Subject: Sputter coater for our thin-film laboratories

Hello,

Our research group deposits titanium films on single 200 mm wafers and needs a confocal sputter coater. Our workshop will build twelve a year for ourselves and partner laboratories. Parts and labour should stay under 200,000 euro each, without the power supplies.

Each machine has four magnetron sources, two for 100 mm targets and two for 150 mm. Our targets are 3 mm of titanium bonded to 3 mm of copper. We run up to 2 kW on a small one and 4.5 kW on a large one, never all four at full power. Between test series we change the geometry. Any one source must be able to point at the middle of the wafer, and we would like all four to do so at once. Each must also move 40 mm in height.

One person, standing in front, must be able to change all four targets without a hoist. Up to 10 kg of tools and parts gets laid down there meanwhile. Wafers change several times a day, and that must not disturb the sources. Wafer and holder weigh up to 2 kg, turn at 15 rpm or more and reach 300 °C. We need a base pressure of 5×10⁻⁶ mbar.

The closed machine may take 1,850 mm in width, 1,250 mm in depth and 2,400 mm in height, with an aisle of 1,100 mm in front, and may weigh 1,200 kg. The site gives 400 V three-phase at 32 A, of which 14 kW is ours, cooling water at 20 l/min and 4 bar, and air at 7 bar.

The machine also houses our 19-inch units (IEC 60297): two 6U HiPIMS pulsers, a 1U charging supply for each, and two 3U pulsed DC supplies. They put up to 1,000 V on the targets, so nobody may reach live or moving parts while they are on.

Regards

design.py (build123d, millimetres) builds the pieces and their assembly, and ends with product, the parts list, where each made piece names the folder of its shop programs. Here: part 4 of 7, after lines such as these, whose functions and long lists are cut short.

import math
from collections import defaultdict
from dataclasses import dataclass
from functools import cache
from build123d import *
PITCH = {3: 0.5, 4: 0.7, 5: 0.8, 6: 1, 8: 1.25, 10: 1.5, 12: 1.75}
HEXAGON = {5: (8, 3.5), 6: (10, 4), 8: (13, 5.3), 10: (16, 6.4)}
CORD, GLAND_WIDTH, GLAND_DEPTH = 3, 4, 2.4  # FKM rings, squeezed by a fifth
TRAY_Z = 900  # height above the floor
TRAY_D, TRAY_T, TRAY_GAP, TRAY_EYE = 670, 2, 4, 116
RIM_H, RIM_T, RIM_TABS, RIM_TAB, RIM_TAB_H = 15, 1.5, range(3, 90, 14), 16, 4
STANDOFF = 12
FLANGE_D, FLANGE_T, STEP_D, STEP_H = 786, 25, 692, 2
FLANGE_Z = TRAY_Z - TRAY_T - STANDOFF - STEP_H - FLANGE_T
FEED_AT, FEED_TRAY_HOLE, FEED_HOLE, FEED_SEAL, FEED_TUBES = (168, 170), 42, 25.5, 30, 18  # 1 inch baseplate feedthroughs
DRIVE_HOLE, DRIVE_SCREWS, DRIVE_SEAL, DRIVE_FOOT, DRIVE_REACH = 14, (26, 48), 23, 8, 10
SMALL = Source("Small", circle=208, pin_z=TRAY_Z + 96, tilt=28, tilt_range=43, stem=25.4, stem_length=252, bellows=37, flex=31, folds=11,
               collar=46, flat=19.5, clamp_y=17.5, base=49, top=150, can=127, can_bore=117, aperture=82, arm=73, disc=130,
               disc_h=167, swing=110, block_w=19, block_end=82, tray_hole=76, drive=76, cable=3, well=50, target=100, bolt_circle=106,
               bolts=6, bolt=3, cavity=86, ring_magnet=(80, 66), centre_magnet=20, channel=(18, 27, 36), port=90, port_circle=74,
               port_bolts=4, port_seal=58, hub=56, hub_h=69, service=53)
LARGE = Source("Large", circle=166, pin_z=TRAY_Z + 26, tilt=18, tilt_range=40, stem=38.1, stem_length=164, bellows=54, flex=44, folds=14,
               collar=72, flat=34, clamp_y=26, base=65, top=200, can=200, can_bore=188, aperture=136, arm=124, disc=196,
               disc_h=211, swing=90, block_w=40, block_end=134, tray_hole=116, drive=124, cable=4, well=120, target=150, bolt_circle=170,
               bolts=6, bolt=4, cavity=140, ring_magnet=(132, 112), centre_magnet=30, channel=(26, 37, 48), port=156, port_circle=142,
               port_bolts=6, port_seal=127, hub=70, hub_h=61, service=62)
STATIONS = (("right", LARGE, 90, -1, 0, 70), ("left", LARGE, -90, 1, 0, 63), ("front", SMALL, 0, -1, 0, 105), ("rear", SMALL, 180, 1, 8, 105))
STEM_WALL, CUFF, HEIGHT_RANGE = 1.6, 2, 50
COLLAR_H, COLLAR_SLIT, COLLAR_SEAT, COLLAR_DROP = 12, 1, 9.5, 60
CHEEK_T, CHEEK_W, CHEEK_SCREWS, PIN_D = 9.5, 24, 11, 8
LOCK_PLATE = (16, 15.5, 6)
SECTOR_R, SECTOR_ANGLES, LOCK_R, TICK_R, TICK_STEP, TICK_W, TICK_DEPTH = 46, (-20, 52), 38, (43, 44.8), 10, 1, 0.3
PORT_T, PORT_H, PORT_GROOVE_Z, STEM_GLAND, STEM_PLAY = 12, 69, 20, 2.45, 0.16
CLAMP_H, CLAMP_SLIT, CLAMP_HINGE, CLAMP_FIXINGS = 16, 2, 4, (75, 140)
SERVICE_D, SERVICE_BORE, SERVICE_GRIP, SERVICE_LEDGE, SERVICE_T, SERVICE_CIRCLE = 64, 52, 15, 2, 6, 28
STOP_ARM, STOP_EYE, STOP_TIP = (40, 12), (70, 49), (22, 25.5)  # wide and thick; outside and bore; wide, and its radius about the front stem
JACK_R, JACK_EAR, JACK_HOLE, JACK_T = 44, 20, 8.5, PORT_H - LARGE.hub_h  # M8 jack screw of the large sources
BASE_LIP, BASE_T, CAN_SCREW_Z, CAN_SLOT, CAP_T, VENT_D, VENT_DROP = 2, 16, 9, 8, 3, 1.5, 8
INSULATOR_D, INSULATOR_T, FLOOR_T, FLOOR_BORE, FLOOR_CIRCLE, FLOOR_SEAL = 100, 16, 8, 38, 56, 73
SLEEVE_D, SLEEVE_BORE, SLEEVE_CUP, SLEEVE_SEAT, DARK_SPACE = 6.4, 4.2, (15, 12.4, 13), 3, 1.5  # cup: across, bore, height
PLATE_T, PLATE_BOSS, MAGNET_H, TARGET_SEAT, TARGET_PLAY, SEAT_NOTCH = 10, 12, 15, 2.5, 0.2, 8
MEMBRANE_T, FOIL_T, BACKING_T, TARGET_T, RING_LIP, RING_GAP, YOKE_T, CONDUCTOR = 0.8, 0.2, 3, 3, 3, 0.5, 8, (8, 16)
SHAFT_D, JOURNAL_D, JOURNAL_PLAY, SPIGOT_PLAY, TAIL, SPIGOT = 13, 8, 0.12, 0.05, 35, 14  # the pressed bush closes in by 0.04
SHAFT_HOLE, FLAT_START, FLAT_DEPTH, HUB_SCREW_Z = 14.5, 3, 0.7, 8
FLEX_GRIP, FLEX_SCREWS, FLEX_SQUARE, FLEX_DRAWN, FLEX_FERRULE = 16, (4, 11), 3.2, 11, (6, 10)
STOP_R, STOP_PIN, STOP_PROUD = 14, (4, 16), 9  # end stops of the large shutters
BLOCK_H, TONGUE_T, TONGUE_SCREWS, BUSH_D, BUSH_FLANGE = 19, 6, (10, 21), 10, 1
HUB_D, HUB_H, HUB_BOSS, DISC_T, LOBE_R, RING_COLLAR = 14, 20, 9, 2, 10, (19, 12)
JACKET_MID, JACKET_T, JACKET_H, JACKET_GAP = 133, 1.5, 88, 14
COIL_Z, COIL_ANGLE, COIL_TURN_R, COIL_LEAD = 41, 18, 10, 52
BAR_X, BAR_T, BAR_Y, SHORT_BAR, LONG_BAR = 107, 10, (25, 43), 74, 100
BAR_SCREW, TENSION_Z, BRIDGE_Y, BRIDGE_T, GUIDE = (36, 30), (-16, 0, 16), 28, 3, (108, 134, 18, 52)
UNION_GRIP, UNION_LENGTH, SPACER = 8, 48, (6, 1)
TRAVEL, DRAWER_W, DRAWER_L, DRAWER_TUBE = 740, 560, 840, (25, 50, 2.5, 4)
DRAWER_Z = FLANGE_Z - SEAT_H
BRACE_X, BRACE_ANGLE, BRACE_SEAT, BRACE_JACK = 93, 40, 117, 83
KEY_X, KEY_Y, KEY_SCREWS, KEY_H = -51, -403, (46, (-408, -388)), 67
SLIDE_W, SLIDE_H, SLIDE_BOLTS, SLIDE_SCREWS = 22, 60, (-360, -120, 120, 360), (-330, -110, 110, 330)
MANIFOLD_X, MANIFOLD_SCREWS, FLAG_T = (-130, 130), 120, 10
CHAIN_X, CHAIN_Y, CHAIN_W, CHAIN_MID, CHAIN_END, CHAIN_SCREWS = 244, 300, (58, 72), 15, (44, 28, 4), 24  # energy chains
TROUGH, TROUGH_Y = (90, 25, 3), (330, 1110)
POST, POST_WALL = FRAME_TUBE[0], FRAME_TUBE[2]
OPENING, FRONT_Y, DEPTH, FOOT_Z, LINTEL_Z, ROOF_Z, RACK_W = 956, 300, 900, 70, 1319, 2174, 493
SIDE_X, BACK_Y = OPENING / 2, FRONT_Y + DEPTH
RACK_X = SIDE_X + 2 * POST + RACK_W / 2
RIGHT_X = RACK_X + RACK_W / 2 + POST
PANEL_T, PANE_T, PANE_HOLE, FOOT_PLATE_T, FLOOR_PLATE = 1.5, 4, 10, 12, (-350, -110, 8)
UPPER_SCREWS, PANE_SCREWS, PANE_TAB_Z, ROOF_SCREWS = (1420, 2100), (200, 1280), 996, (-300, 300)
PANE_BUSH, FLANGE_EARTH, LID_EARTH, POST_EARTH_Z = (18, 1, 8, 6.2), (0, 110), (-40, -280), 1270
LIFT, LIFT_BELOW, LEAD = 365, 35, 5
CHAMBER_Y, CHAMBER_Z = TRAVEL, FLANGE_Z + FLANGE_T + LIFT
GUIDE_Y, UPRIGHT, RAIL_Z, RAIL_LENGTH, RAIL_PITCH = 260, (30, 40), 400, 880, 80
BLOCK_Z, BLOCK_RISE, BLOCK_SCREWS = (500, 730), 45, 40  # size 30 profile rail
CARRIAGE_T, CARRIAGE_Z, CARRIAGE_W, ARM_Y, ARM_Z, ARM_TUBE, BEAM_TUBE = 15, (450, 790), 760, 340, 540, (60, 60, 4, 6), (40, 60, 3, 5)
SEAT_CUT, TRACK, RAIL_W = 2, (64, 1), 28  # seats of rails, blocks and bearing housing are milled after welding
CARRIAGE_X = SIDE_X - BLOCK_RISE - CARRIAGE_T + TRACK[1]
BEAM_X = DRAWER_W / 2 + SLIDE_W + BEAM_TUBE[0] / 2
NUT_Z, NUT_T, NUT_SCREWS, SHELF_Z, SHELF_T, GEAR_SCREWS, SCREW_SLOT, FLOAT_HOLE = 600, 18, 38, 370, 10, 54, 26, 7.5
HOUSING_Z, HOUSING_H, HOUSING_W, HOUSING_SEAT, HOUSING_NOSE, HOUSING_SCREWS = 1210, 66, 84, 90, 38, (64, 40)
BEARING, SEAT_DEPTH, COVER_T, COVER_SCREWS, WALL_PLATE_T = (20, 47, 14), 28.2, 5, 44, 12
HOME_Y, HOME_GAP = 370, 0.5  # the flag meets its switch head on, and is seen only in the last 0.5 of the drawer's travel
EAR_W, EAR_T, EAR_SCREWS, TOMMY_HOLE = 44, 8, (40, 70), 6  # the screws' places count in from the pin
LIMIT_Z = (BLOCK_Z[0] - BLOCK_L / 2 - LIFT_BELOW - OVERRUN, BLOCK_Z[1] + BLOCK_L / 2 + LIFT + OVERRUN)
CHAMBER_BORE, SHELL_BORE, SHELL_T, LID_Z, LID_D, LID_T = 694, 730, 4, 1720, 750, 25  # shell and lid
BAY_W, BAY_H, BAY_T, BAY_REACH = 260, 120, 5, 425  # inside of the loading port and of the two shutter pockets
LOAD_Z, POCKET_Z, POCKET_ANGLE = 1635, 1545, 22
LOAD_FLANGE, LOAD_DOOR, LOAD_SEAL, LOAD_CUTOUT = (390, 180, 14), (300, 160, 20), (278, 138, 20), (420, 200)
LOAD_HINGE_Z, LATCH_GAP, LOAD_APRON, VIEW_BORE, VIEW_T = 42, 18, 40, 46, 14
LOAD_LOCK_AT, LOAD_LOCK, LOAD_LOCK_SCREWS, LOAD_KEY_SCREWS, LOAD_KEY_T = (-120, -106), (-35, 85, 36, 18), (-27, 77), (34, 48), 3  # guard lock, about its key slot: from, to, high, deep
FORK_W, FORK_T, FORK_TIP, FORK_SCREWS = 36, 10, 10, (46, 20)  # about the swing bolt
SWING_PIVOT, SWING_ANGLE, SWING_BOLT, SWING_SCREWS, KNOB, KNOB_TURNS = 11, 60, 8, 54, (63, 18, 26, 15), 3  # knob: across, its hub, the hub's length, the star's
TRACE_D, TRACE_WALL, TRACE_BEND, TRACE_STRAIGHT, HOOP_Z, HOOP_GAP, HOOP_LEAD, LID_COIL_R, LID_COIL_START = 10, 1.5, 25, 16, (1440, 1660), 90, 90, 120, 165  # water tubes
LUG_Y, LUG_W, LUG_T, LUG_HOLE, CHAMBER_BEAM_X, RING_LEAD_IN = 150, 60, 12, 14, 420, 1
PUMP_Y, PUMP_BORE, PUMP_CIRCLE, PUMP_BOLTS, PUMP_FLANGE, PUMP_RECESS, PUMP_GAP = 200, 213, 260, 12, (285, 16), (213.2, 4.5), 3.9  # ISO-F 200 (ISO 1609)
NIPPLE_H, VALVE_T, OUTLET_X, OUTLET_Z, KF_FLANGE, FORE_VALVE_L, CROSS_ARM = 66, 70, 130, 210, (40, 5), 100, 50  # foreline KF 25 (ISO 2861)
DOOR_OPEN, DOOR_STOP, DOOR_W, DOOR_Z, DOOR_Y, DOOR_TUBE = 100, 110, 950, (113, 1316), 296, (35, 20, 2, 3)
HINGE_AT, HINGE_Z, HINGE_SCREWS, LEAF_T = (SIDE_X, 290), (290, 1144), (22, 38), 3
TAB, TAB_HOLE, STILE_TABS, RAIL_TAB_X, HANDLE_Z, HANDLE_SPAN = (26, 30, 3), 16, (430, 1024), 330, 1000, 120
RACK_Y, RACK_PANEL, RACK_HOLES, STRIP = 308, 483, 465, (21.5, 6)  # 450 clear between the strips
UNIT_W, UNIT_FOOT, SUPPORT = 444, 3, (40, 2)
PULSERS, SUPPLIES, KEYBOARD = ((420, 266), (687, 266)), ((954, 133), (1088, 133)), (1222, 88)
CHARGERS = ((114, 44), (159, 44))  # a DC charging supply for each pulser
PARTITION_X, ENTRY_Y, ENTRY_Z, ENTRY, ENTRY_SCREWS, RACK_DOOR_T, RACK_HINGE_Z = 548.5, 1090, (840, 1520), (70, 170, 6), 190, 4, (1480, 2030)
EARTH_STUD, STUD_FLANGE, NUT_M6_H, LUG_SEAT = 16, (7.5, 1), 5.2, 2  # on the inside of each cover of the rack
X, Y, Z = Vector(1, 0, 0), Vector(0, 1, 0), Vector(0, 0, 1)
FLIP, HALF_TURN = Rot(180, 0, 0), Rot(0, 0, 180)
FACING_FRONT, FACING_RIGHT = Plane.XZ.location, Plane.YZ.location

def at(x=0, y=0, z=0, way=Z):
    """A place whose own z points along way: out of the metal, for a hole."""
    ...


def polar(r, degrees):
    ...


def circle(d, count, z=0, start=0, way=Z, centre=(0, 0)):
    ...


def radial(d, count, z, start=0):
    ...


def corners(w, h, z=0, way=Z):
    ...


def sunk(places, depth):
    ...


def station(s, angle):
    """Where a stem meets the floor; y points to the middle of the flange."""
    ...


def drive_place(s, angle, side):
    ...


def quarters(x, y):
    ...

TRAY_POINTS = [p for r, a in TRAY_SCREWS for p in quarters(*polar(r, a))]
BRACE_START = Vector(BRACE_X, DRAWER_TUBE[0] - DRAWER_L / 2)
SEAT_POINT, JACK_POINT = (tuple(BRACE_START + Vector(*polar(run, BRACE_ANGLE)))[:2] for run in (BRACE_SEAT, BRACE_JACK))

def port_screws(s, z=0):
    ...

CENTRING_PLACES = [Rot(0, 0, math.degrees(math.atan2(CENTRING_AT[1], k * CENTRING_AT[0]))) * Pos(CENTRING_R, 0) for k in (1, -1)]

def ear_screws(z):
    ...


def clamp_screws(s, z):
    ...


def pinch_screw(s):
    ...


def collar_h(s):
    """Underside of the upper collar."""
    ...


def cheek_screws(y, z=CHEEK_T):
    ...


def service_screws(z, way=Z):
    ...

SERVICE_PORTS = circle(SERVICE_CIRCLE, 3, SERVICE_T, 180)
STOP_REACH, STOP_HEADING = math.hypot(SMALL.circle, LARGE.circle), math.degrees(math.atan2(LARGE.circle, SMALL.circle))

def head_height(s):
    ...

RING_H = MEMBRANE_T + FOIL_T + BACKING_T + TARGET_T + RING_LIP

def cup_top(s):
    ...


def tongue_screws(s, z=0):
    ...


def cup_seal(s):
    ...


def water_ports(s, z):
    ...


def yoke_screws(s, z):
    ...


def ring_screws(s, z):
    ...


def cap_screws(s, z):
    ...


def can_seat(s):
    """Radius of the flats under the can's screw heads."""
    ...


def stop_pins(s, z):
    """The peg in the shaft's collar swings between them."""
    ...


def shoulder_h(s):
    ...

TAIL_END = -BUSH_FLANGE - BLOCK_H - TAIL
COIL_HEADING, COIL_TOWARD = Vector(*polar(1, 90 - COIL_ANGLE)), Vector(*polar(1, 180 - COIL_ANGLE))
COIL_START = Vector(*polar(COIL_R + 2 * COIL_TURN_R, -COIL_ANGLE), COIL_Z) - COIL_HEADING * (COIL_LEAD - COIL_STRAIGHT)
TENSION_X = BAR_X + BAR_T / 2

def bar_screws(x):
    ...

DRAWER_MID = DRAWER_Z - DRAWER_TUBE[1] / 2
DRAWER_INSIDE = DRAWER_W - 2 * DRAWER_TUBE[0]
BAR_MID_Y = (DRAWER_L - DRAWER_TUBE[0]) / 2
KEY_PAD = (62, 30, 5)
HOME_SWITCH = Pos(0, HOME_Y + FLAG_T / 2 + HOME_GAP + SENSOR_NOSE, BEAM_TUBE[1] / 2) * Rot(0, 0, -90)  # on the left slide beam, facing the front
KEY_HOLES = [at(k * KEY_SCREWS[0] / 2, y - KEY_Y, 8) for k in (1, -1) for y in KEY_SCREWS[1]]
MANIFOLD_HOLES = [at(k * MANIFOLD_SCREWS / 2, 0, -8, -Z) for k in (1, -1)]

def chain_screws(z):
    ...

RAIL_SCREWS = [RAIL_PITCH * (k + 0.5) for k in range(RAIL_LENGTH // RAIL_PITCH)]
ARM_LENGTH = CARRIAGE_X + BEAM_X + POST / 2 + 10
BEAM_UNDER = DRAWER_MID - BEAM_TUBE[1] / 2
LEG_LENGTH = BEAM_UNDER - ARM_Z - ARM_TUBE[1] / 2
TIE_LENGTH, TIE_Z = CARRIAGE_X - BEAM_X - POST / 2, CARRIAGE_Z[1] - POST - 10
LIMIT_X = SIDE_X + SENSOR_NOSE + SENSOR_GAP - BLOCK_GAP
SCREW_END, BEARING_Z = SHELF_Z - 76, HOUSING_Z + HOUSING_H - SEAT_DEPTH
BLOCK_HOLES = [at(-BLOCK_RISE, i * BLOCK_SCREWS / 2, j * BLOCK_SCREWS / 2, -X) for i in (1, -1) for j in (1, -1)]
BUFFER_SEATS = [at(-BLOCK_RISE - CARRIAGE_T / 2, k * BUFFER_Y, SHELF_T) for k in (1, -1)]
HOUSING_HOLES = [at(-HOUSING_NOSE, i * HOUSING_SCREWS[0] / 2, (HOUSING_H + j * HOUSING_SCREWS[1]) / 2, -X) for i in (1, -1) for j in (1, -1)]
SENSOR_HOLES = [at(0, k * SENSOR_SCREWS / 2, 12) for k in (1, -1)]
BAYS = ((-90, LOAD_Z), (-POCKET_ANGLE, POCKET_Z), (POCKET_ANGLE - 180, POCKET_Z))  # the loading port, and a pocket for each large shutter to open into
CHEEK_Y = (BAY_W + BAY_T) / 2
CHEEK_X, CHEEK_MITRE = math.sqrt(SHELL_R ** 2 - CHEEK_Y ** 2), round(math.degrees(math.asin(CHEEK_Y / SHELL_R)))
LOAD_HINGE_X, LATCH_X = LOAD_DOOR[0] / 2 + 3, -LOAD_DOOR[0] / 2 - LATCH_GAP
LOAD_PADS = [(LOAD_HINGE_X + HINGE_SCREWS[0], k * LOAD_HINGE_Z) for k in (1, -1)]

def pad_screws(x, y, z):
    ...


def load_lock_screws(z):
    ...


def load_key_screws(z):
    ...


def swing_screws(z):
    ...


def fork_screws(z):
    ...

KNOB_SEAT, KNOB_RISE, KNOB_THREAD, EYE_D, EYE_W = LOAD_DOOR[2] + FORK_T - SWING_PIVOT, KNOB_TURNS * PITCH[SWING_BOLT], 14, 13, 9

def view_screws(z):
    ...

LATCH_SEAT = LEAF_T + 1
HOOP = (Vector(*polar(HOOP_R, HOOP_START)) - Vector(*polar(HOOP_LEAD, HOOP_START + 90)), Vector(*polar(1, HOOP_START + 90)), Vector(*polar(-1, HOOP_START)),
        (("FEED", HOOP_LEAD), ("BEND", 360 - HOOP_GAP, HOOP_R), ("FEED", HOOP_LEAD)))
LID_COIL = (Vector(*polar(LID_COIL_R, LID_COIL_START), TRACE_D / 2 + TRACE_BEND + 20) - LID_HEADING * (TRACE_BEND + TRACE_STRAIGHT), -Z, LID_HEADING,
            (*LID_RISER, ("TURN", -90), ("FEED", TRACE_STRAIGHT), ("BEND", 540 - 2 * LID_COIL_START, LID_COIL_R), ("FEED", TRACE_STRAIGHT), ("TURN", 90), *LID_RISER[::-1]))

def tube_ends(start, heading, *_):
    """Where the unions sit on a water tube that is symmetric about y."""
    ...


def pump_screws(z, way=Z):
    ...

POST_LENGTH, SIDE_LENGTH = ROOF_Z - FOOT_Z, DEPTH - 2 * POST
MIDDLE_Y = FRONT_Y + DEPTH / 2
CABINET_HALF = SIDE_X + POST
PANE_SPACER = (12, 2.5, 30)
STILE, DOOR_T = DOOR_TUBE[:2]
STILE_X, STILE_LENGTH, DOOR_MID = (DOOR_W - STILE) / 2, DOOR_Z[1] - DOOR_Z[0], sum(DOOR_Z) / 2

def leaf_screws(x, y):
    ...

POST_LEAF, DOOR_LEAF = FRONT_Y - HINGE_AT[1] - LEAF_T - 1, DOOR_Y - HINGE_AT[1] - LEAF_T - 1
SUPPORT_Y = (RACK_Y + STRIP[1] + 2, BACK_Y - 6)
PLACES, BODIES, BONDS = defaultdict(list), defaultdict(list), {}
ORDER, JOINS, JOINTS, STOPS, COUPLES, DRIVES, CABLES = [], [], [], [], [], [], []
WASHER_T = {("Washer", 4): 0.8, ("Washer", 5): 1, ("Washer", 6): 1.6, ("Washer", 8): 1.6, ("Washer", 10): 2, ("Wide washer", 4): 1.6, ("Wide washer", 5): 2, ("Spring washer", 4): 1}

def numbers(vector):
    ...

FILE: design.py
class Bench:
    """A run of assembly steps, for copies of one body placed in one frame."""

    def __init__(self, body, frame=Location(), steps=None, name=None):
        self.body, self.frame, self.steps, self.name = body, frame, [] if steps is None else steps, name

    def on(self, body=None, frame=Location()):
        return Bench(body or self.body, self.frame * frame, self.steps, self.name)

    def aside(self, name, body=None, frame=Location()):
        return Bench(body or self.body, self.frame * frame, name=name)

    def point(self, *point):
        return numbers((self.frame * Pos(*point)).position)

    def spot(self, *point):
        return self.body, Vector(self.point(*point))

    def way(self, vector, place=Location()):
        return numbers((self.frame * place * Pos(vector)).position - (self.frame * place).position)

    def put(self, piece, *places, way=None, travel=60, along=False, then=None, **joins):
        """Copies leave toward way, or else along their own z, and then by a second move; along: in the same step as the last."""
        names = []
        for place in places or [Location()]:
            PLACES[piece].append(self.frame * place)
            name = f"{piece}-{len(PLACES[piece])}"
            BODIES[self.body].append(name)
            out = self.way(Z, place) if way is None else self.way(way)
            step = {"put": [name], **({"path": [numbers(Vector(out) * travel), self.way(then)]} if then else {"from": out, "travel": travel})}
            if along or names and {**self.steps[-1], "put": [name]} == step:
                self.steps[-1]["put"].append(name)
            else:
                self.steps.append(step)
            JOINS.extend([name, other, kind] for kind, others in joins.items() for other in ([others] if isinstance(others, str) else others))
            names.append(name)
        return names if len(places) > 1 else names[0]

    def screw(self, kind, d, length, places, then=None):
        return self.put(f"{kind} M{d}x{length}", *places, travel=length + 5, then=then)

    def cap_screws(self, d, length, places, then=None):
        return self.screw("Cap screw", d, length, places, then)

    def on_washers(self, kind, d, length, places, then=None, washer="Washer"):
        self.put(f"{washer} M{d}", *places, travel=10, then=then)
        return self.screw(kind, d, length, sunk(places, -WASHER_T[washer, d]), then)

    def seal(self, mean, z, way=1):
        """A ring on the floor of its groove, in a face at z that looks up (way 1) or down."""
        return self.put(f"O-ring {mean - CORD:g}x{CORD}", Pos(0, 0, z - way * (GLAND_DEPTH - CORD / 2)), way=Z * way, travel=20)

    def add(self, group, way=Z, travel=100, path=None):
        ORDER.append({"group": group.name, "steps": group.steps})
        self.steps.append({"put": ["@" + group.name], **({"path": path} if path else {"from": self.way(way), "travel": travel})})

    def joint(self, name, kind, on, axis=Z, point=(0, 0, 0), **more):
        JOINTS.append({"name": name, "type": kind, "on": on, "moves": self.body, "at": self.point(*point), "axis": self.way(axis), **more})


def stops(joint, *ends):
    STOPS.extend({"joint": joint, "at": value, "between": pair} for value, *pair in ends)


def fit_frame(floor):
    """The welded frame of both bays; gives the tab that stops the door."""
    z, near, far = FOOT_Z + POST_LENGTH / 2, FRONT_Y + POST / 2, BACK_Y - POST / 2
    left, right, rack, corner = -SIDE_X - POST / 2, SIDE_X + POST / 2, SIDE_X + 1.5 * POST, RIGHT_X - POST / 2
    low, mid, top = FOOT_Z + POST / 2, LINTEL_Z + POST / 2, ROOF_Z - POST / 2

    def side(x, front_name, rear_name, heights, way):
        front = floor.put(front_name, Pos(x, near, z), way=way)
        rails = [floor.put("Roof rail" if h == top else "Side rail", Pos(x, MIDDLE_Y, h), way=Y, weld=front) for h in heights]
        return front, floor.put(rear_name, Pos(x, far, z), way=Y, weld=rails), rails

    hinge, rear_right, right_rails = side(right, "Hinge post", "Rear right post", (low, mid, top), Z)
    uprights = [floor.put("Lift upright", Pos(SIDE_X, CHAMBER_Y + k * GUIDE_Y, FOOT_Z + POST), way=-X, weld=right_rails[:2]) for k in (-1, 1)]
    floor.put("Gear shelf", Pos(SIDE_X, CHAMBER_Y, SHELF_Z), way=-X, travel=100, weld=uprights)
    floor.put("Wall plate", Pos(SIDE_X + UPRIGHT[0] - SEAT_CUT, CHAMBER_Y, HOUSING_Z + HOUSING_H / 2) * FACING_RIGHT, weld=uprights)
    fronts = [floor.put("Lintel" if h == mid else "Cross rail", Pos(0, near, h), way=-X, weld=hinge) for h in (low, mid, top)]
    rears = [floor.put("Cross rail", Pos(0, far, h), way=-X, weld=rear_right) for h in (low, mid, top)]
    front_left = floor.put("Front left post", Pos(left, near, z), way=-X, weld=fronts)
    rear_left = floor.put("Rear left post", Pos(left, far, z), way=-X, weld=rears)
    for h in (low, mid, top):
        floor.put("Roof rail" if h == top else "Side rail", Pos(left, MIDDLE_Y, h), way=-X, weld=[front_left, rear_left])
    for x in (CHAMBER_BEAM_X, -CHAMBER_BEAM_X):
        beam = floor.put("Chamber beam", Pos(x, MIDDLE_Y, mid), weld=[fronts[1], rears[1]])
        floor.put("Beam sleeve", *(Pos(x, CHAMBER_Y + y, LINTEL_Z) for y in (LUG_Y, -LUG_Y)), weld=beam)  # welds dressed flush
    floor.put("Floor plate", Pos(0, 0, FOOT_Z + POST), weld=[fronts[0], rears[0]])
    rack_front = floor.put("Rack front post", Pos(rack, near, z), way=X, weld=hinge)
    rack_rear = floor.put("Rack rear post", Pos(rack, far, z), way=X, weld=rear_right)
    floor.put("Partition", Pos(PARTITION_X, 0) * FACING_RIGHT, weld=[rack_front, rack_rear])  # stitched
    rack_fronts = floor.put("Rack rail", Pos(RACK_X, near, low), Pos(RACK_X, near, top), way=X, weld=rack_front)
    rack_rears = floor.put("Rack rail", Pos(RACK_X, far, low), Pos(RACK_X, far, top), way=X, weld=rack_rear)
    front_corner = floor.put("Front corner post", Pos(corner, near, z), way=X, weld=rack_fronts)
    rear_corner = floor.put("Rear corner post", Pos(corner, far, z), way=X, weld=rack_rears)
    for name, h in (("Side rail", low), ("Side rail", mid), ("Roof rail", top)):
        floor.put(name, Pos(corner, MIDDLE_Y, h), way=X, weld=[front_corner, rear_corner])
    floor.put("Rack strip", Pos(RACK_X - RACK_W / 2, RACK_Y + STRIP[1]) * FACING_FRONT, way=-Y, weld=rack_front)
    floor.put("Rack strip", Pos(RACK_X + RACK_W / 2, RACK_Y) * HALF_TURN * FACING_FRONT, way=-Y, weld=front_corner)
    for k, turned, posts in ((-1, Location(), [rack_front, rack_rear]), (1, HALF_TURN, [front_corner, rear_corner])):
        heights = [bottom + UNIT_FOOT - SUPPORT[1] for bottom, _ in (*CHARGERS, *PULSERS, *SUPPLIES, KEYBOARD)]
        floor.put("Support angle", *(Pos(RACK_X + k * RACK_W / 2, sum(SUPPORT_Y) / 2, z) * turned for z in heights), way=X * -k, weld=posts)
    for k, y, above in ((1, FRONT_Y + POST, front_left), (-1, BACK_Y - POST, rear_left)):
        floor.put("Door tab", Pos(PANE_SPACER[2] - CABINET_HALF, y, PANE_TAB_Z) * FACING_RIGHT * Rot(0, 0, 90 - 90 * k), way=Y * k, weld=above)
    door_stop = floor.put("Door tab", Pos(-SIDE_X, DOOR_Y + DOOR_T + TAB[2], DOOR_MID) * FACING_FRONT, way=X, weld=front_left)
    feet = ((left, near, front_left), (left, far, rear_left), (right, near, hinge), (right, far, rear_right), (corner, near, front_corner), (corner, far, rear_corner))
    for x, y, above in feet:
        floor.put("Foot plate", Pos(x, y, FOOT_Z - FOOT_PLATE_T), way=-Z, weld=above)
    floor.put("Levelling foot", *(Pos(x, y) for x, y, _ in feet), way=-Z)
    return door_stop


def fit_lift(floor):
    axis = floor.on(frame=Pos(SIDE_X, CHAMBER_Y))
    for k in (-1, 1):
        guide = axis.on(frame=Pos(0, k * GUIDE_Y))
        guide.put("Lift rail", Pos(0, 0, RAIL_Z), way=-X)
        blocks = guide.on("carriage").put("Lift block", *(Pos(0, 0, z) for z in BLOCK_Z), along=True)
        for covered in (False, True):
            guide.cap_screws(8, 25, [at(-14, 0, RAIL_Z + z, -X) for z in RAIL_SCREWS if covered == any(abs(RAIL_Z + z - b) < 56 for b in BLOCK_Z)])
        guide.steps[-1]["aside"] = {name: [0, 0, 100] for name in blocks}
    axis.put("Lift buffer", *(Pos(0, 0, SHELF_Z) * p for p in BUFFER_SEATS), travel=20)
    for z in LIMIT_Z:
        switch = axis.on(frame=Plane((LIMIT_X - SIDE_X, UPRIGHT[1] / 2 - GUIDE_Y, z), x_dir=-X, z_dir=Y).location)
        switch.put("Limit switch")
        switch.cap_screws(4, 20, SENSOR_HOLES)

    unit = axis.aside("lift screw")
    turning, top = unit.on("lift screw"), HOUSING_Z + HOUSING_H
    unit.put("Bearing housing", Pos(0, 0, HOUSING_Z))
    for z in (BEARING_Z, BEARING_Z + BEARING[2]):
        unit.put("Bearing outer ring", Pos(0, 0, z))
        turning.put("Bearing inner ring", Pos(0, 0, z), along=True)
    screw = turning.put("Lift screw", way=-Z, travel=100)
    lift_nut = unit.on("carriage").put("Lift nut", Pos(0, 0, NUT_Z), along=True)
    turning.put("Tab washer", Pos(0, 0, BEARING_Z + 2 * BEARING[2]))
    turning.put("Lock nut", Pos(0, 0, BEARING_Z + 2 * BEARING[2] + 1))
    unit.put("Bearing cover", Pos(0, 0, top))
    unit.cap_screws(4, 12, corners(COVER_SCREWS, COVER_SCREWS, top + COVER_T))
    turning.put("Parallel key", Pos(5.5, 0, SCREW_END + 15), way=X, press=screw)  # a tight N9 keyway
    axis.add(unit, -X, 120)
    axis.cap_screws(8, 70, [Pos(0, 0, HOUSING_Z) * p for p in sunk(HOUSING_HOLES, 8.5)])
    motor = axis.put("Lift gear motor", Pos(0, 0, SHELF_Z), way=-Z, travel=90)
    output = axis.on("lift screw").put("Gear motor output", Pos(0, 0, SHELF_Z), along=True)
    axis.on_washers("Cap screw", 6, 20, corners(GEAR_SCREWS, GEAR_SCREWS, SHELF_Z + SHELF_T), Z * 60)

    carriage = floor.aside("carriage", "carriage", Pos(0, CHAMBER_Y))
    plate = carriage.put("Carriage plate", Pos(CARRIAGE_X, 0) * FACING_RIGHT)
    carriage.put("Nut bracket", Pos(SIDE_X, 0, NUT_Z), way=X, weld=plate)
    legs, arms = defaultdict(list), []
    for y in (-ARM_Y, ARM_Y):
        arm = carriage.put("Carriage arm", Pos(CARRIAGE_X - ARM_LENGTH / 2, y, ARM_Z), way=-X, weld=plate)
        arms.append(arm)
        tie = carriage.put("Carriage tie", Pos(CARRIAGE_X - TIE_LENGTH / 2, y, TIE_Z), way=-X, weld=plate)
        for k in (1, -1):
            legs[k].append(carriage.put("Carriage leg", Pos(k * BEAM_X, y, BEAM_UNDER - LEG_LENGTH / 2), weld=[arm, tie][: 1 + (k > 0)]))
    for k, name in ((1, "Right slide beam"), (-1, "Left slide beam")):
        carriage.put(name, Pos(k * BEAM_X, 0, DRAWER_MID), weld=legs[k])
    for k in (1, -1):
        trough = carriage.on(frame=Pos(k * CHAIN_X, sum(TROUGH_Y) / 2 - CHAMBER_Y, ARM_Z + ARM_TUBE[1] / 2) * Rot(0, 0, 90 - 90 * k))
        trough.put("Chain trough", weld=arms)
        trough.put("Chain end", Pos(0, 0, TROUGH[2]))
        trough.screw("Button screw", 5, 8, chain_screws(TROUGH[2] + CHAIN_END[2]))
    floor.add(carriage, path=[[-100, 0, 0], [0, -900, 0]])
    riding = axis.on("carriage")
    riding.cap_screws(8, 25, [Pos(TRACK[1] - CARRIAGE_T, k * GUIDE_Y, z) * p for k in (1, -1) for z in BLOCK_Z for p in BLOCK_HOLES])
    riding.on_washers("Cap screw", 6, 30, corners(NUT_SCREWS, NUT_SCREWS, NUT_Z + NUT_T), Z * 320)

    riding.joint("lift", "slide", "frame", point=(0, 0, NUT_Z), range=[-LIFT_BELOW, LIFT], after=DRAWER_HOME)
    turning.joint("lift screw", "hinge", "frame", point=(0, 0, BEARING_Z + BEARING[2]))
    COUPLES.append({"follows": "lift screw", "drive": "lift", "ratio": -360 / LEAD, "between": [screw, lift_nut], "unit": True})
    DRIVES.append({"joint": "lift", "by": [motor, output], "rated": 4000, "peak": 6000, "speed": 10, "brake": True})


DRAWER_HOME = {"slide": TRAVEL / 2, "drawer": TRAVEL / 2}
SHUTTERS_SHUT = {f"{name} shutter": -opened for name, *_, opened in STATIONS}


def fit_drawer(floor):
    members = []
    for k in (1, -1):
        slide = floor.on("carriage", Pos(k * DRAWER_W / 2, 0, DRAWER_MID) * Rot(0, 90 - 90 * k, 0))
        outer = slide.put("Slide outer", Pos(0, TRAVEL), way=-X)
        middle = slide.on("slide").put("Slide middle", Pos(0, TRAVEL / 2), along=True)
        members.append((outer, middle, slide.on("drawer").put("Slide inner", along=True)))
        seats = [at(SLIDE_W + BEAM_TUBE[2], TRAVEL + y, 0, X) for y in SLIDE_SCREWS]
        slide.put("Washer M6", *seats)
        slide.put("Cap screw M6x10", *sunk(seats, -WASHER_T["Washer", 6]))
    home = floor.on("carriage", Pos(-BEAM_X, CHAMBER_Y, DRAWER_MID) * HOME_SWITCH)
    home.put("Rivet nut M4", *sunk(SENSOR_HOLES, 12), travel=20, crimp="Left slide beam-1")
    home.put("Home switch")
    home.cap_screws(4, 20, SENSOR_HOLES)

    drawer = floor.aside("drawer", "drawer", Pos(0, 0, DRAWER_MID))
    ends = {-1: drawer.put("Drawer front bar", Pos(0, -BAR_MID_Y))}
    sides = {k: drawer.put("Drawer side bar", Pos(k * (DRAWER_W - DRAWER_TUBE[0]) / 2, 0), way=Y, weld=ends[-1]) for k in (1, -1)}
    for k, bar in sides.items():
        drawer.put("Drawer sleeve", *(at(k * DRAWER_INSIDE / 2, y, 0, X * k) for y in SLIDE_BOLTS), weld=bar)
    ends[1] = drawer.put("Drawer rear bar", Pos(0, BAR_MID_Y), way=Y, weld=sides.values())
    for i, j, turned in ((1, -1, Location()), (-1, -1, Rot(0, 180, 0)), (1, 1, FLIP), (-1, 1, HALF_TURN)):
        drawer.put("Drawer brace", turned * Pos(BRACE_START) * Rot(0, 0, BRACE_ANGLE), way=Z, weld=[sides[i], ends[j]])
    drawer.put("Key pad", Pos(KEY_X, BRACE_START.Y, DRAWER_TUBE[1] / 2 - KEY_PAD[2]), weld=ends[-1])
    drawer.put("Home flag", Pos(-DRAWER_W / 2, HOME_Y + FLAG_T / 2, DRAWER_TUBE[1] / 2) * FACING_FRONT, way=Z, weld=sides[-1])
    drawer.put("Rivet nut M5", *(at(KEY_X + k * KEY_SCREWS[0] / 2, KEY_SCREWS[1][0], DRAWER_TUBE[1] / 2) for k in (1, -1)), travel=20, crimp=ends[-1])
    drawer.put("Rivet nut M5", *(at(x + k * MANIFOLD_SCREWS / 2, BAR_MID_Y, -DRAWER_TUBE[1] / 2, -Z) for x in MANIFOLD_X for k in (1, -1)), travel=20, crimp=ends[1])
    for k, bar in sides.items():
        end = drawer.on(frame=Pos(k * CHAIN_X, CHAIN_Y, -DRAWER_TUBE[1] / 2) * Rot(0, 0, 90 - 90 * k) * FLIP)
        end.put("Rivet nut M5", *chain_screws(0), travel=20, crimp=bar)
        end.put("Chain end")
        end.screw("Button screw", 5, 12, chain_screws(CHAIN_END[2]))
    floor.add(drawer)
    out = floor.on("drawer")
    bolts = [at(k * DRAWER_INSIDE / 2, y, DRAWER_MID, X * -k) for k in (1, -1) for y in SLIDE_BOLTS]
    out.on_washers("Hex bolt", 8, 35, bolts, Z * 100)
    key = out.on(frame=Pos(KEY_X, KEY_Y, DRAWER_Z))
    key.put("Flange key")
    key.on_washers("Hex bolt", 5, 20, KEY_HOLES[::2])
    key.on_washers("Hex bolt", 5, 16, KEY_HOLES[1::2])
    for x, name in zip(MANIFOLD_X, ("Valve island", "Water manifold")):
        hung = out.on(frame=Pos(x, BAR_MID_Y, DRAWER_Z - DRAWER_TUBE[1]))
        hung.put(name, way=-Z)
        hung.cap_screws(5, 20, MANIFOLD_HOLES)

    outer, middle, inner = members[0]
    floor.on("slide").joint("slide", "slide", "carriage", Y, (DRAWER_W / 2, TRAVEL, DRAWER_MID), range=[0, TRAVEL / 2], holds_by=[middle, outer])
    out.joint("drawer", "slide", "slide", Y, (DRAWER_W / 2, TRAVEL / 2, DRAWER_MID), range=[0, TRAVEL / 2], holds_by=[inner, middle])
    stops("slide", (0, middle, outer), (TRAVEL / 2, middle, outer))
    stops("drawer", (0, inner, middle), (TRAVEL / 2, inner, middle))


def fit_shutter_drive(bench, body):
    """Seals against the plate at z = 0 from below; gives its case and spindle."""
    bench.put(f"O-ring {DRIVE_SEAL - CORD}x{CORD}", Pos(0, 0, CORD / 2 - GLAND_DEPTH), way=-Z, travel=20)
    case = bench.put("Shutter drive", way=-Z)
    spindle = bench.on(body).put("Shutter drive spindle", along=True)
    bench.cap_screws(4, 16, corners(*DRIVE_SCREWS, -DRIVE_FOOT, -Z))
    return [case, spindle]


def fit_feedthrough(bench, piece, plate):
    bench.put(f"O-ring {FEED_SEAL - CORD}x{CORD}", Pos(0, 0, GLAND_DEPTH - CORD / 2), travel=30)
    bench.put(piece, travel=90)
    bench.put("Feedthrough nut", at(z=-plate, way=-Z), travel=45)


def fit_collar(bench, s, z, tube_name):
    halves = [bench.put(f"{s.name} half collar", turned * Pos(0, 0, z), way=X * k, travel=40, clamp=tube_name) for k, turned in ((1, Location()), (-1, HALF_TURN))]
    bench.cap_screws(4, 20, [turned * at(COLLAR_SEAT, -s.clamp_y, z + COLLAR_H / 2, X) for turned in (Location(), HALF_TURN)])
    return halves


def fit_cathode(head, name, s):
    """All that stands on the head's base; z counts from its underside."""
    n, floor_z, top = s.name, BASE_T + INSULATOR_T, cup_top(s)
    head.put(f"O-ring {FLOOR_SEAL - CORD}x{CORD}", Pos(0, 0, BASE_T + GLAND_DEPTH - CORD / 2), travel=20)
    head.put("Insulator", Pos(0, 0, BASE_T))
    head.seal(FLOOR_SEAL, floor_z)
    head.put(f"{n} cathode cup", Pos(0, 0, floor_z))
    seats = circle(FLOOR_CIRCLE, 4, floor_z + FLOOR_T)
    head.put("Screw sleeve", *seats, travel=top)
    seats = sunk(seats, -SLEEVE_SEAT)
    for washer in ("Wide washer", "Spring washer"):  # at 1.2 N m the plastic bears 19 MPa, and the spring takes up its creep
        head.put(f"{washer} M4", *seats, travel=top)
        seats = sunk(seats, -WASHER_T[washer, 4])
    head.put("Cap screw M4x35", *seats, travel=top)
    head.seal(cup_seal(s), top)

    pack = head.aside(f"{name} magnet pack", frame=Pos(0, 0, top))
    plate = pack.put(f"{n} cooling plate")
    pack.put(f"{n} membrane", Pos(0, 0, PLATE_T), braze=plate)
    pack.put("Water fitting", *water_ports(s, -PLATE_BOSS), travel=20)
    pack.put(f"{n} ring magnet", Pos(0, 0, -PLATE_BOSS), way=-Z)
    pack.put(f"{n} centre magnet", Pos(0, 0, -PLATE_BOSS), way=-Z)
    pack.put(f"{n} yoke", Pos(0, 0, -PLATE_BOSS - YOKE_T), way=-Z)
    pack.cap_screws(4, 16, yoke_screws(s, -PLATE_BOSS - YOKE_T))
    pack.put("Conductor", Pos(0, 0, -PLATE_BOSS - YOKE_T), way=-Z)
    head.add(pack)
    head.cap_screws(s.bolt, 12, circle(s.bolt_circle, s.bolts, top + PLATE_T - s.bolt - 1))
    seat = head.on(frame=Pos(0, 0, top + PLATE_T + MEMBRANE_T))
    seat.put(f"{n} target foil")
    seat.put(f"{n} backing plate", Pos(0, 0, FOIL_T))
    seat.put(f"{n} target", Pos(0, 0, FOIL_T + BACKING_T), along=True)
    head.put(f"{n} clamp ring", Pos(0, 0, top + PLATE_T))
    head.screw("Countersunk screw", s.bolt, 16, ring_screws(s, top + PLATE_T + RING_H))

    shield = head.on(frame=Rot(0, 0, 45))
    can_name = shield.put(f"{n} can", Pos(0, 0, BASE_LIP), travel=head_height(s) + 10)
    shield.cap_screws(4, 8, radial(2 * can_seat(s), 4, CAN_SCREW_Z))
    shield.put(f"{n} shield cap", Pos(0, 0, head_height(s)))
    shield.cap_screws(3, 8, cap_screws(s, head_height(s) + CAP_T))
    return can_name


def jacket_frame(side):
    return Pos(0, 0, JACKET_MID) * Rot(0, 90 - 90 * side, 0)


def union_place(k):
    return at(COIL_START.X, COIL_START.Y, k * COIL_Z, -COIL_HEADING) * Pos(0, 0, -UNION_GRIP)

def fit_jacket(head, name, side, can_name):
    jacket = head.aside(f"{name} jacket", frame=jacket_frame(side))
    band = jacket.put("Jacket band")
    coil = jacket.put("Cooling coil", travel=120, solder=band)  # coil and lugs are silver brazed by torch
    jacket.put("Jacket lug", Location(), FLIP, way=X, solder=band)
    for piece, turned in (("Long jacket bar", Location()), ("Short jacket bar", FLIP)):
        jacket.put(piece, turned, way=X)
        jacket.cap_screws(5, 12, [turned * p for p in bar_screws(BAR_X + BAR_T - 5.5)])
    jacket.put("Hose union", union_place(1), union_place(-1), travel=30, crimp=coil)  # the nut swages a ferrule on the tube
    jacket.put("Tension block", way=X)
    jacket.cap_screws(4, 35, [at(TENSION_X, k * (BAR_Y[1] - 5), z, Y * k) for k, z in zip((-1, 1, -1), TENSION_Z)])
    head.add(jacket, travel=140)
    JOINS.append([band, can_name, "clamp"])
    top, x = JACKET_MID + LONG_BAR / 2, side * TENSION_X
    head.put("Bridge spacer", Pos(x, -BRIDGE_Y, JACKET_MID + SHORT_BAR / 2))
    head.put("Shaft bridge", Rot(0, 0, 90 - 90 * side) * Pos(0, 0, top))
    head.cap_screws(3, 8, [at(x, BRIDGE_Y, top + BRIDGE_T)])
    head.cap_screws(3, 20, [at(x, -BRIDGE_Y, top + BRIDGE_T)])


def fit_source(flange, name, s, angle, side, raised, opened):
    n, mirror_turn = s.name, Rot(0, 0, 90 - 90 * side)
    port = flange.on(frame=station(s, angle) * Pos(0, 0, FLANGE_Z))
    port.put(f"O-ring {s.port_seal - CORD}x{CORD}", Pos(0, 0, CORD / 2 - GLAND_DEPTH), way=-Z, travel=20)
    port_name = port.put(f"{n} port flange", way=-Z)
    port.cap_screws(6, 20, port_screws(s, -PORT_T))
    port.put(f"O-ring {round(s.stem * 0.98)}x{CORD}", Pos(0, 0, -PORT_GROOVE_Z - GLAND_WIDTH / 2))
    if s is LARGE:
        lug = port.put("Jack lug", Pos(0, 0, -PORT_H), way=-Z)
    clamp = port.put(f"{n} stem clamp", Pos(0, 0, -PORT_H), way=-Z)
    port.cap_screws(5, 30 if s is LARGE else 20, clamp_screws(s, 5.5 - PORT_H - CLAMP_H))
    drive = flange.on(frame=drive_place(s, angle, side) * Pos(0, 0, FLANGE_Z) * mirror_turn * Rot(0, 0, 180 * (s is LARGE)))
    actuator = fit_shutter_drive(drive, f"{name} shutter drive")

    post_ = flange.aside(f"{name} source", f"{name} stem", station(s, angle) * Pos(0, 0, s.pin_z + raised))
    head = post_.on(f"{name} head", Rot(-s.tilt, 0, 0))
    end = -s.flex - CUFF - s.stem_length
    stem_name = post_.put(f"{n} stem", Pos(0, 0, end))
    hose = post_.put(f"{n} bellows", weld=stem_name)
    neck_name = head.put(f"{n} neck", Pos(0, 0, s.flex + CUFF), weld=hose)
    head.put(f"{n} head base", Pos(0, 0, s.base) * mirror_turn, weld=neck_name)

    fit_collar(head, s, collar_h(s), neck_name)
    lower = fit_collar(post_, s, -COLLAR_DROP, stem_name)
    for k in (side, -side):
        inner = head.put(f"{n} sector cheek" if k == side else f"{n} inner cheek", Pos(k * (s.flat + CHEEK_T / 2) - CHEEK_T / 2, 0) * FACING_RIGHT, way=X * k)
        outward = Rot(0, 0, 90 - 90 * k) * Pos(s.flat + CHEEK_T, 0) * FACING_RIGHT
        head.cap_screws(4, 16, [outward * p for p in cheek_screws(collar_h(s) + COLLAR_H / 2, 0)])
        post_.put("Cheek spacer", outward * Pos(0, -COLLAR_DROP, -CHEEK_T))
        outer = post_.put("Outer cheek", outward)
        post_.cap_screws(4, 20, [outward * p for p in cheek_screws(COLLAR_H / 2 - COLLAR_DROP, CHEEK_T - 4.5)])
        head.put("Tilt pin", outward, travel=25)
        if k == side:
            post_.put("Lock plate", outward * Pos(0, -LOCK_R, -CHEEK_T - LOCK_PLATE[2]), way=-Y)
            lock = post_.screw("Hex bolt", 6, 25, [outward * at(0, -LOCK_R, CHEEK_T)])
            sector, friction = inner, outer
    down = s.pin_z - COLLAR_DROP - FLANGE_Z if s is LARGE else 2
    lowest = -down - raised
    if s is SMALL:
        lower = fit_collar(post_, s, FLANGE_Z + down - s.pin_z, stem_name)  # lower height stop

    can_name = fit_cathode(head.on(frame=Pos(0, 0, s.base)), name, s)
    beside = head.on(frame=mirror_turn * Pos(0, 0, s.base))
    block_name = beside.put(f"{n} shutter block", way=X)
    beside.cap_screws(4, 8, tongue_screws(s, 4 - TONGUE_T))
    beside.put("Shutter bush", Pos(s.arm, 0, BLOCK_H - TONGUE_T), travel=30, press=block_name)
    if s is LARGE:
        pins = beside.put("Stop pin", *stop_pins(s, -TONGUE_T - STOP_PROUD), way=-Z, travel=20, press=block_name)
        fit_jacket(head, name, side, can_name)
    shutter = head.on(f"{name} shutter", Pos(side * s.arm, 0) * mirror_turn * Rot(0, 0, side * opened))
    shutter.put(f"{n} shutter shaft", Pos(0, 0, shoulder_h(s)), travel=220)
    collar = shutter.on(frame=Pos(0, 0, s.base - TONGUE_T - 0.2 - RING_COLLAR[1]) * Rot(0, 0, (180 - side * s.swing / 2) * (s is LARGE)))
    collar.put("Shaft collar", way=-Z, travel=45)
    long = 16 if s is LARGE else 5
    peg = collar.screw("Set screw", 4, long, [at((JOURNAL_D - JOURNAL_PLAY) / 2 + long, 0, RING_COLLAR[1] / 2, X)])
    shutter.screw("Set screw", 3, 3, [at(s.cable / 2 + 3, 0, shoulder_h(s) + TAIL_END + z, X) for z in FLEX_SCREWS])
    blade = shutter.aside(f"{name} shutter blade", frame=Pos(0, 0, s.disc_h - HUB_H))
    hub = blade.put("Shutter hub")
    blade.put(f"{n} shutter disc", Pos(0, 0, HUB_H), weld=hub)
    shutter.add(blade, travel=30)
    shutter.screw("Set screw", 3, 4, [at(JOURNAL_D / 2 - FLAT_DEPTH + 4, 0, s.disc_h - HUB_H + HUB_SCREW_Z, X)])
    flange.add(post_, travel=400)
    port.cap_screws(5, 20, [Pos(0, 0, -PORT_H) * pinch_screw(s)])

    service = Bench(post_.body, post_.frame * Pos(0, 0, end + SERVICE_GRIP), flange.steps)
    cap = service.put(f"{n} service cap", way=-Z)
    service.screw("Set screw", 5, 8, [at(s.stem / 2 + 8, 0, -6, X)])
    bottom = service.aside(f"{name} service plate", frame=Pos(0, 0, -s.service - SERVICE_T))
    bottom.put("Jack plate" if s is LARGE else "Service plate")
    sockets = [p * at(z=-SERVICE_T, way=-Z) for p in SERVICE_PORTS]
    bottom.put("Power socket", sockets[0])
    bottom.put("Tube gland", *sockets[1:])
    if s is LARGE:
        jack = bottom.on(f"{name} jack", Pos(0, JACK_R))
        bolt = jack.screw("Hex bolt", 8, 140, [at(way=-Z)])
        jack.put("Nyloc nut M8", Pos(0, 0, SERVICE_T + 0.1), travel=140)
        jack.joint(f"{name} jack", "hinge", post_.body)
        COUPLES.append({"follows": f"{name} jack", "drive": f"{name} height", "ratio": 360 / PITCH[8], "between": [bolt, lug]})
    service.add(bottom, -Z, 150)
    if name != "left":  # its screws go in with the stop arm
        service.cap_screws(3, 12, service_screws(-s.service - SERVICE_T, -Z))

    upright = {f"{other} tilt": -size.tilt for other, size, *_ in STATIONS if other != name}
    post_.joint(f"{name} height", "slide", "drawer", point=(0, 0, FLANGE_Z - s.pin_z - PORT_H / 2), range=[lowest, lowest + HEIGHT_RANGE], holds_by=[clamp, stem_name],
                **({"after": {"front height": lowest + HEIGHT_RANGE}} if name == "left" else {}))
    head.joint(f"{name} tilt", "hinge", post_.body, -X, range=[-s.tilt, s.tilt_range - s.tilt], holds_by=[sector, friction], flexes=hose, after=upright)
    shutter.joint(f"{name} shutter", "hinge", head.body, Z * side, (0, 0, s.base), range=[-opened, s.swing - opened])
    drive.on(f"{name} shutter drive").joint(f"{name} shutter drive", "hinge", "drawer", Z * side)
    if s is LARGE:
        stops(f"{name} shutter", (-opened, peg, pins[side < 0]), (s.swing - opened, peg, pins[side > 0]))
    stops(f"{name} height", (lowest, lower[0], port_name), (lowest + HEIGHT_RANGE, cap, clamp))
    stops(f"{name} tilt", (-s.tilt, sector, lock), (s.tilt_range - s.tilt, sector, lock))
    COUPLES.append({"follows": f"{name} shutter drive", "drive": f"{name} shutter", "ratio": 1, "cable": True})  # a flexible shaft, which twists and is not pulled
    DRIVES.append({"joint": f"{name} shutter", "by": actuator, "rated": 0.8, "peak": 1.0, "speed": 100})
    return {"post": post_, "head": head, "shutter": shutter, "drive": drive.on("drawer"), "square": drive.on(f"{name} shutter drive", Pos(0, 0, DRIVE_REACH + FLEX_DRAWN)), "bottom": bottom}


def feed_place(x, y):
    return Pos(x, y, FLANGE_Z + FLANGE_T + STEP_H) * Rot(0, 0, 0 if x > 0 else 210)


def fit_earth(bench, place):
    bench.put("Earth lug", place)
    bench.screw("Button screw", 6, 8, sunk([place], -LUG_SEAT))


def fit_bond(bench, cover, place, stud="Earth stud"):
    """A cover's own earth: a welded stud, and the lug between two nuts."""
    foot = bench.on(frame=place)
    lug = foot.on(frame=Pos(0, 0, STUD_FLANGE[1] + NUT_M6_H))
    JOINS.append([cover, foot.put(stud, travel=20), "weld"])
    foot.put("Nut M6", Pos(0, 0, STUD_FLANGE[1]), travel=20)
    lug.put("Earth lug", travel=20)
    lug.put("Nut M6", Pos(0, 0, LUG_SEAT), travel=20)
    BONDS[cover.rpartition("-")[0]] = lug


def fit_cover(bench, piece, place, stud):
    cover = bench.aside(piece.lower(), frame=place)
    fit_bond(cover, cover.put(piece), stud)
    bench.add(cover, Vector(Bench(None, place).way(Z)), 60)


def inside(x, y, z=0, way=-Z):
    """A stud's place on a cover; the lug points along the cover's x."""
    return Plane((x, y, z), x_dir=X, z_dir=way).location


def fit_flange(floor):
    out = floor.on("drawer")
    out.put("Seat spring", *(Pos(*p, DRAWER_Z) for p in quarters(*SEAT_POINT)))
    flange = out.aside("base flange")
    flange.put("Base flange", Pos(0, 0, FLANGE_Z))
    flange.screw("Hex bolt", 6, 20, [at(*p, DRAWER_Z + HEXAGON[6][1] + 2, -Z) for p in quarters(*JACK_POINT)])  # they end the springs' travel; set with thread lock
    fit_earth(flange, at(*FLANGE_EARTH, FLANGE_Z, -Z))
    for place in CENTRING_PLACES:
        ear = flange.on(frame=Pos(0, 0, FLANGE_Z) * place * FLIP)
        ear.put("Centring ear")
        ear.screw("Countersunk screw", 6, 16, ear_screws(EAR_T))
        ear.put("Centring pin", way=-Z)
        ear.on_washers("Hex bolt", 10, 25, [at(z=EAR_T)])
    flange.put("Tray standoff", *(Pos(*p, TRAY_Z - TRAY_T - STANDOFF) for p in TRAY_POINTS), travel=15)
    out.add(flange)
    out.screw("Hex bolt", 8, 80, [at(*p, DRAWER_Z - DRAWER_TUBE[1], -Z) for p in quarters(*SEAT_POINT)])  # they slide in the braces; set with thread lock

    rims = []
    for k, (name, i, j) in enumerate((("Rear right", 1, 1), ("Rear left", -1, 1), ("Front left", -1, -1), ("Front right", 1, -1))):
        quarter = out.aside(f"{name.lower()} tray", frame=Pos(0, 0, TRAY_Z))
        sheet = quarter.put(f"{name} tray", Pos(0, 0, -TRAY_T))
        rims.append(quarter.put("Tray rim", Rot(0, 0, 90 * k), weld=sheet))  # tacked at each tab
        out.add(quarter)
    out.on_washers("Hex bolt", 6, 10, [at(*p, TRAY_Z) for p in TRAY_POINTS], Z * 50)
    for k, rim in enumerate(rims):
        out.put("Rim clip", Rot(0, 0, 90 * k) * Plane((TRAY_D / 2 + RIM_T, 0, TRAY_Z + RIM_H - 1), x_dir=Y, z_dir=-X).location, way=Vector(*polar(1, 90 * k)), travel=30, weld=rim)
    for x, y in quarters(*FEED_AT):
        fit_feedthrough(out.on(frame=feed_place(x, y)), "Water feedthrough" if y < 0 else "Gas feedthrough", FLANGE_T + STEP_H)
    sources = {entry[0]: fit_source(out, *entry) for entry in STATIONS}
    left = sources["left"]["bottom"]
    arm = Bench(left.body, left.frame * Pos(0, 0, -STOP_ARM[1]), out.steps)
    arm.put("Stop arm", Rot(0, 0, STOP_HEADING), way=-Z)
    arm.cap_screws(3, 25, service_screws(0, -Z))
    return sources


def fit_hinges(fixed_, door, heights, post_screw, door_screw):
    """Hangs a door that was built aside. Both benches have their z on the hinges' axis, and -y outside; gives a fixed leaf."""
    for z in heights:
        door.put("Hinge door leaf", Pos(0, 0, z), way=-Y)
        leaf = Bench(fixed_.body, fixed_.frame, door.steps).put("Hinge fixed leaf", Pos(0, 0, z), along=True)
        door.screw("Countersunk screw", 6, door_screw, [Pos(0, 0, z) * p for p in leaf_screws(-HINGE_SCREWS[0], DOOR_LEAF)])
    fixed_.add(door, -Y)
    fixed_.screw("Countersunk screw", 6, post_screw, [Pos(0, 0, z) * p for z in heights for p in leaf_screws(HINGE_SCREWS[0], POST_LEAF)])
    return leaf


def fit_latch(bench, name, length):
    base = bench.put("Latch base")
    lever = bench.on(name).put("Latch lever", Pos(0, 0, LATCH_SEAT), along=True)
    bench.screw("Countersunk screw", 6, length, pad_screws(0, 0, LATCH_SEAT - 0.1))
    bench.on(name).joint(name, "hinge", "frame", point=(0, 0, LATCH_SEAT + 6), holds_by=[lever, base])


LOAD_FACE = Pos(0, CHAMBER_Y - BAY_REACH - LOAD_FLANGE[2], LOAD_Z) * FACING_FRONT


KNOB_SLACK = {"loading knob": 360 * KNOB_TURNS}


def fit_swing_bolt(bench, fork):
    eye = bench.on("loading latch", Pos(0, 0, SWING_PIVOT))
    grip = eye.on("loading knob", Pos(0, 0, KNOB_SEAT))
    base = bench.put("Swing bolt base", way=-X)
    bolt, knob = eye.put("Swing bolt", along=True), grip.put("Star knob", along=True)
    bench.screw("Countersunk screw", 6, 16, swing_screws(4), X * -60)
    eye.joint("loading latch", "hinge", "frame", -Y, range=[0, SWING_ANGLE], after=KNOB_SLACK, holds_by=[bolt, base])
    grip.joint("loading knob", "screw", eye.body, pitch=PITCH[SWING_BOLT], range=[0, 360 * KNOB_TURNS], holds_by=[knob, fork])
    stops("loading latch", (0, bolt, fork), (SWING_ANGLE, bolt, base))
    stops("loading knob", (0, knob, fork), (360 * KNOB_TURNS, knob, bolt))


def fit_loading_door(floor, flange_name):
    face = floor.on(frame=LOAD_FACE)
    lock = face.on(frame=Pos(*LOAD_LOCK_AT))
    lock.put("Loading switch")
    lock.cap_screws(4, 25, load_lock_screws(LOAD_LOCK[3] - 4))
    door = face.aside("loading door", "loading door")
    leaf = door.put("Loading door")
    door.put("Door seal", Pos(0, 0, GLAND_DEPTH - CORD / 2), way=-Z, travel=20, press=leaf)
    window = door.on(frame=Pos(0, 0, LOAD_DOOR[2]))
    window.put(f"O-ring {SMALL.port_seal - CORD}x{CORD}", Pos(0, 0, GLAND_DEPTH - CORD / 2), travel=20)
    window.put("Viewport")
    window.put("Viewport glass", Pos(0, 0, 4), along=True)
    window.cap_screws(6, 25, view_screws(VIEW_T))
    key, catch = window.on(frame=Pos(*LOAD_LOCK_AT)), window.on(frame=Pos(LATCH_X, 0))
    key.put("Loading key")
    key.screw("Button screw", 4, 10, load_key_screws(LOAD_KEY_T))
    fork = catch.put("Latch fork")
    catch.cap_screws(6, 20, fork_screws(FORK_T))
    face.put("Hinge pad", *(Pos(*p) for p in LOAD_PADS))
    axis = LOAD_FACE * Pos(LOAD_HINGE_X, 0, LOAD_DOOR[2] + DOOR_Y - HINGE_AT[1]) * FACING_FRONT.inverse()
    swinging = Bench(door.body, axis, door.steps, door.name)
    nose = fit_hinges(floor.on(frame=axis), swinging, (-LOAD_HINGE_Z, LOAD_HINGE_Z), 30, 12)
    fit_swing_bolt(face.on(frame=Pos(LATCH_X, 0)), fork)
    swinging.joint("loading door", "hinge", "frame", range=[0, DOOR_STOP], after={**KNOB_SLACK, "loading latch": SWING_ANGLE}, holds_by="hand")
    stops("loading door", (0, leaf, flange_name), (DOOR_STOP, leaf, nose))


def fit_water_tube(bench, piece, shape, carrier, travel):
    tube_name = bench.put(piece, travel=travel, weld=carrier)  # stitched along both sides
    bench.put("Tube union", *tube_ends(*shape), travel=20, crimp=tube_name)


def fit_vessel(chamber):
    """The weldment, TIG, continuous inside; gives the ring and the loading flange."""
    ring = chamber.put("Chamber ring", Pos(0, 0, CHAMBER_Z))
    shell = chamber.put("Chamber shell", Pos(0, 0, CHAMBER_Z + FLANGE_T), weld=ring)
    for turned in (Location(), HALF_TURN, FLIP, Rot(0, 180, 0)):
        lug = Pos(0, 0, LINTEL_Z + POST + LUG_T / 2) * turned * Pos(0, 0, -LUG_T / 2)
        chamber.put("Chamber lug", lug, way=X * (1 if (turned * Pos(X)).position.X > 0 else -1), weld=shell)
    chamber.put("Centring lug", *(Pos(0, 0, CHAMBER_Z + FLANGE_T) * place for place in CENTRING_PLACES), travel=20, weld=ring)
    for z in HOOP_Z:
        fit_water_tube(chamber.on(frame=Pos(0, 0, z)), "Cooling hoop", HOOP, shell, LID_Z - z + 20)
    for angle, z in BAYS[::-1]:
        bay = chamber.on(frame=Rot(0, 0, angle) * Pos(0, 0, z))
        cheeks = bay.put("Bay cheek", *(turned * Pos(CHEEK_X, CHEEK_Y) for turned in (Location(), FLIP)), way=X, travel=100, weld=shell)
        plates = bay.put("Bay plate", *(turned * Pos(0, 0, BAY_H / 2) for turned in (Location(), FLIP)), way=X, travel=100, weld=[shell, *cheeks])
        end = bay.put("Loading flange" if z == LOAD_Z else "Pocket end", Pos(BAY_REACH, 0) * FACING_RIGHT, weld=cheeks + plates)
    top = chamber.put("Chamber lid", Pos(0, 0, LID_Z), weld=shell)
    lid = chamber.on(frame=Pos(0, 0, LID_Z + LID_T))
    fit_water_tube(lid, "Lid coil", LID_COIL, top, 60)
    lid.put("Pump nipple", Pos(0, PUMP_Y), weld=top)
    return ring, end


VALVE_Z = NIPPLE_H + PUMP_GAP
TURBO_Z = VALVE_Z + VALVE_T + PUMP_GAP
FORELINE = Plane((OUTLET_X, PUMP_Y, TURBO_Z + OUTLET_Z), x_dir=-Z, z_dir=X).location


def fit_pump_bolts(pump, z, way):
    for place in pump_screws(z, way):
        pump.on_washers("Hex bolt", 10, 35, [place], Vector(place.position.X, place.position.Y).normalized() * 28)
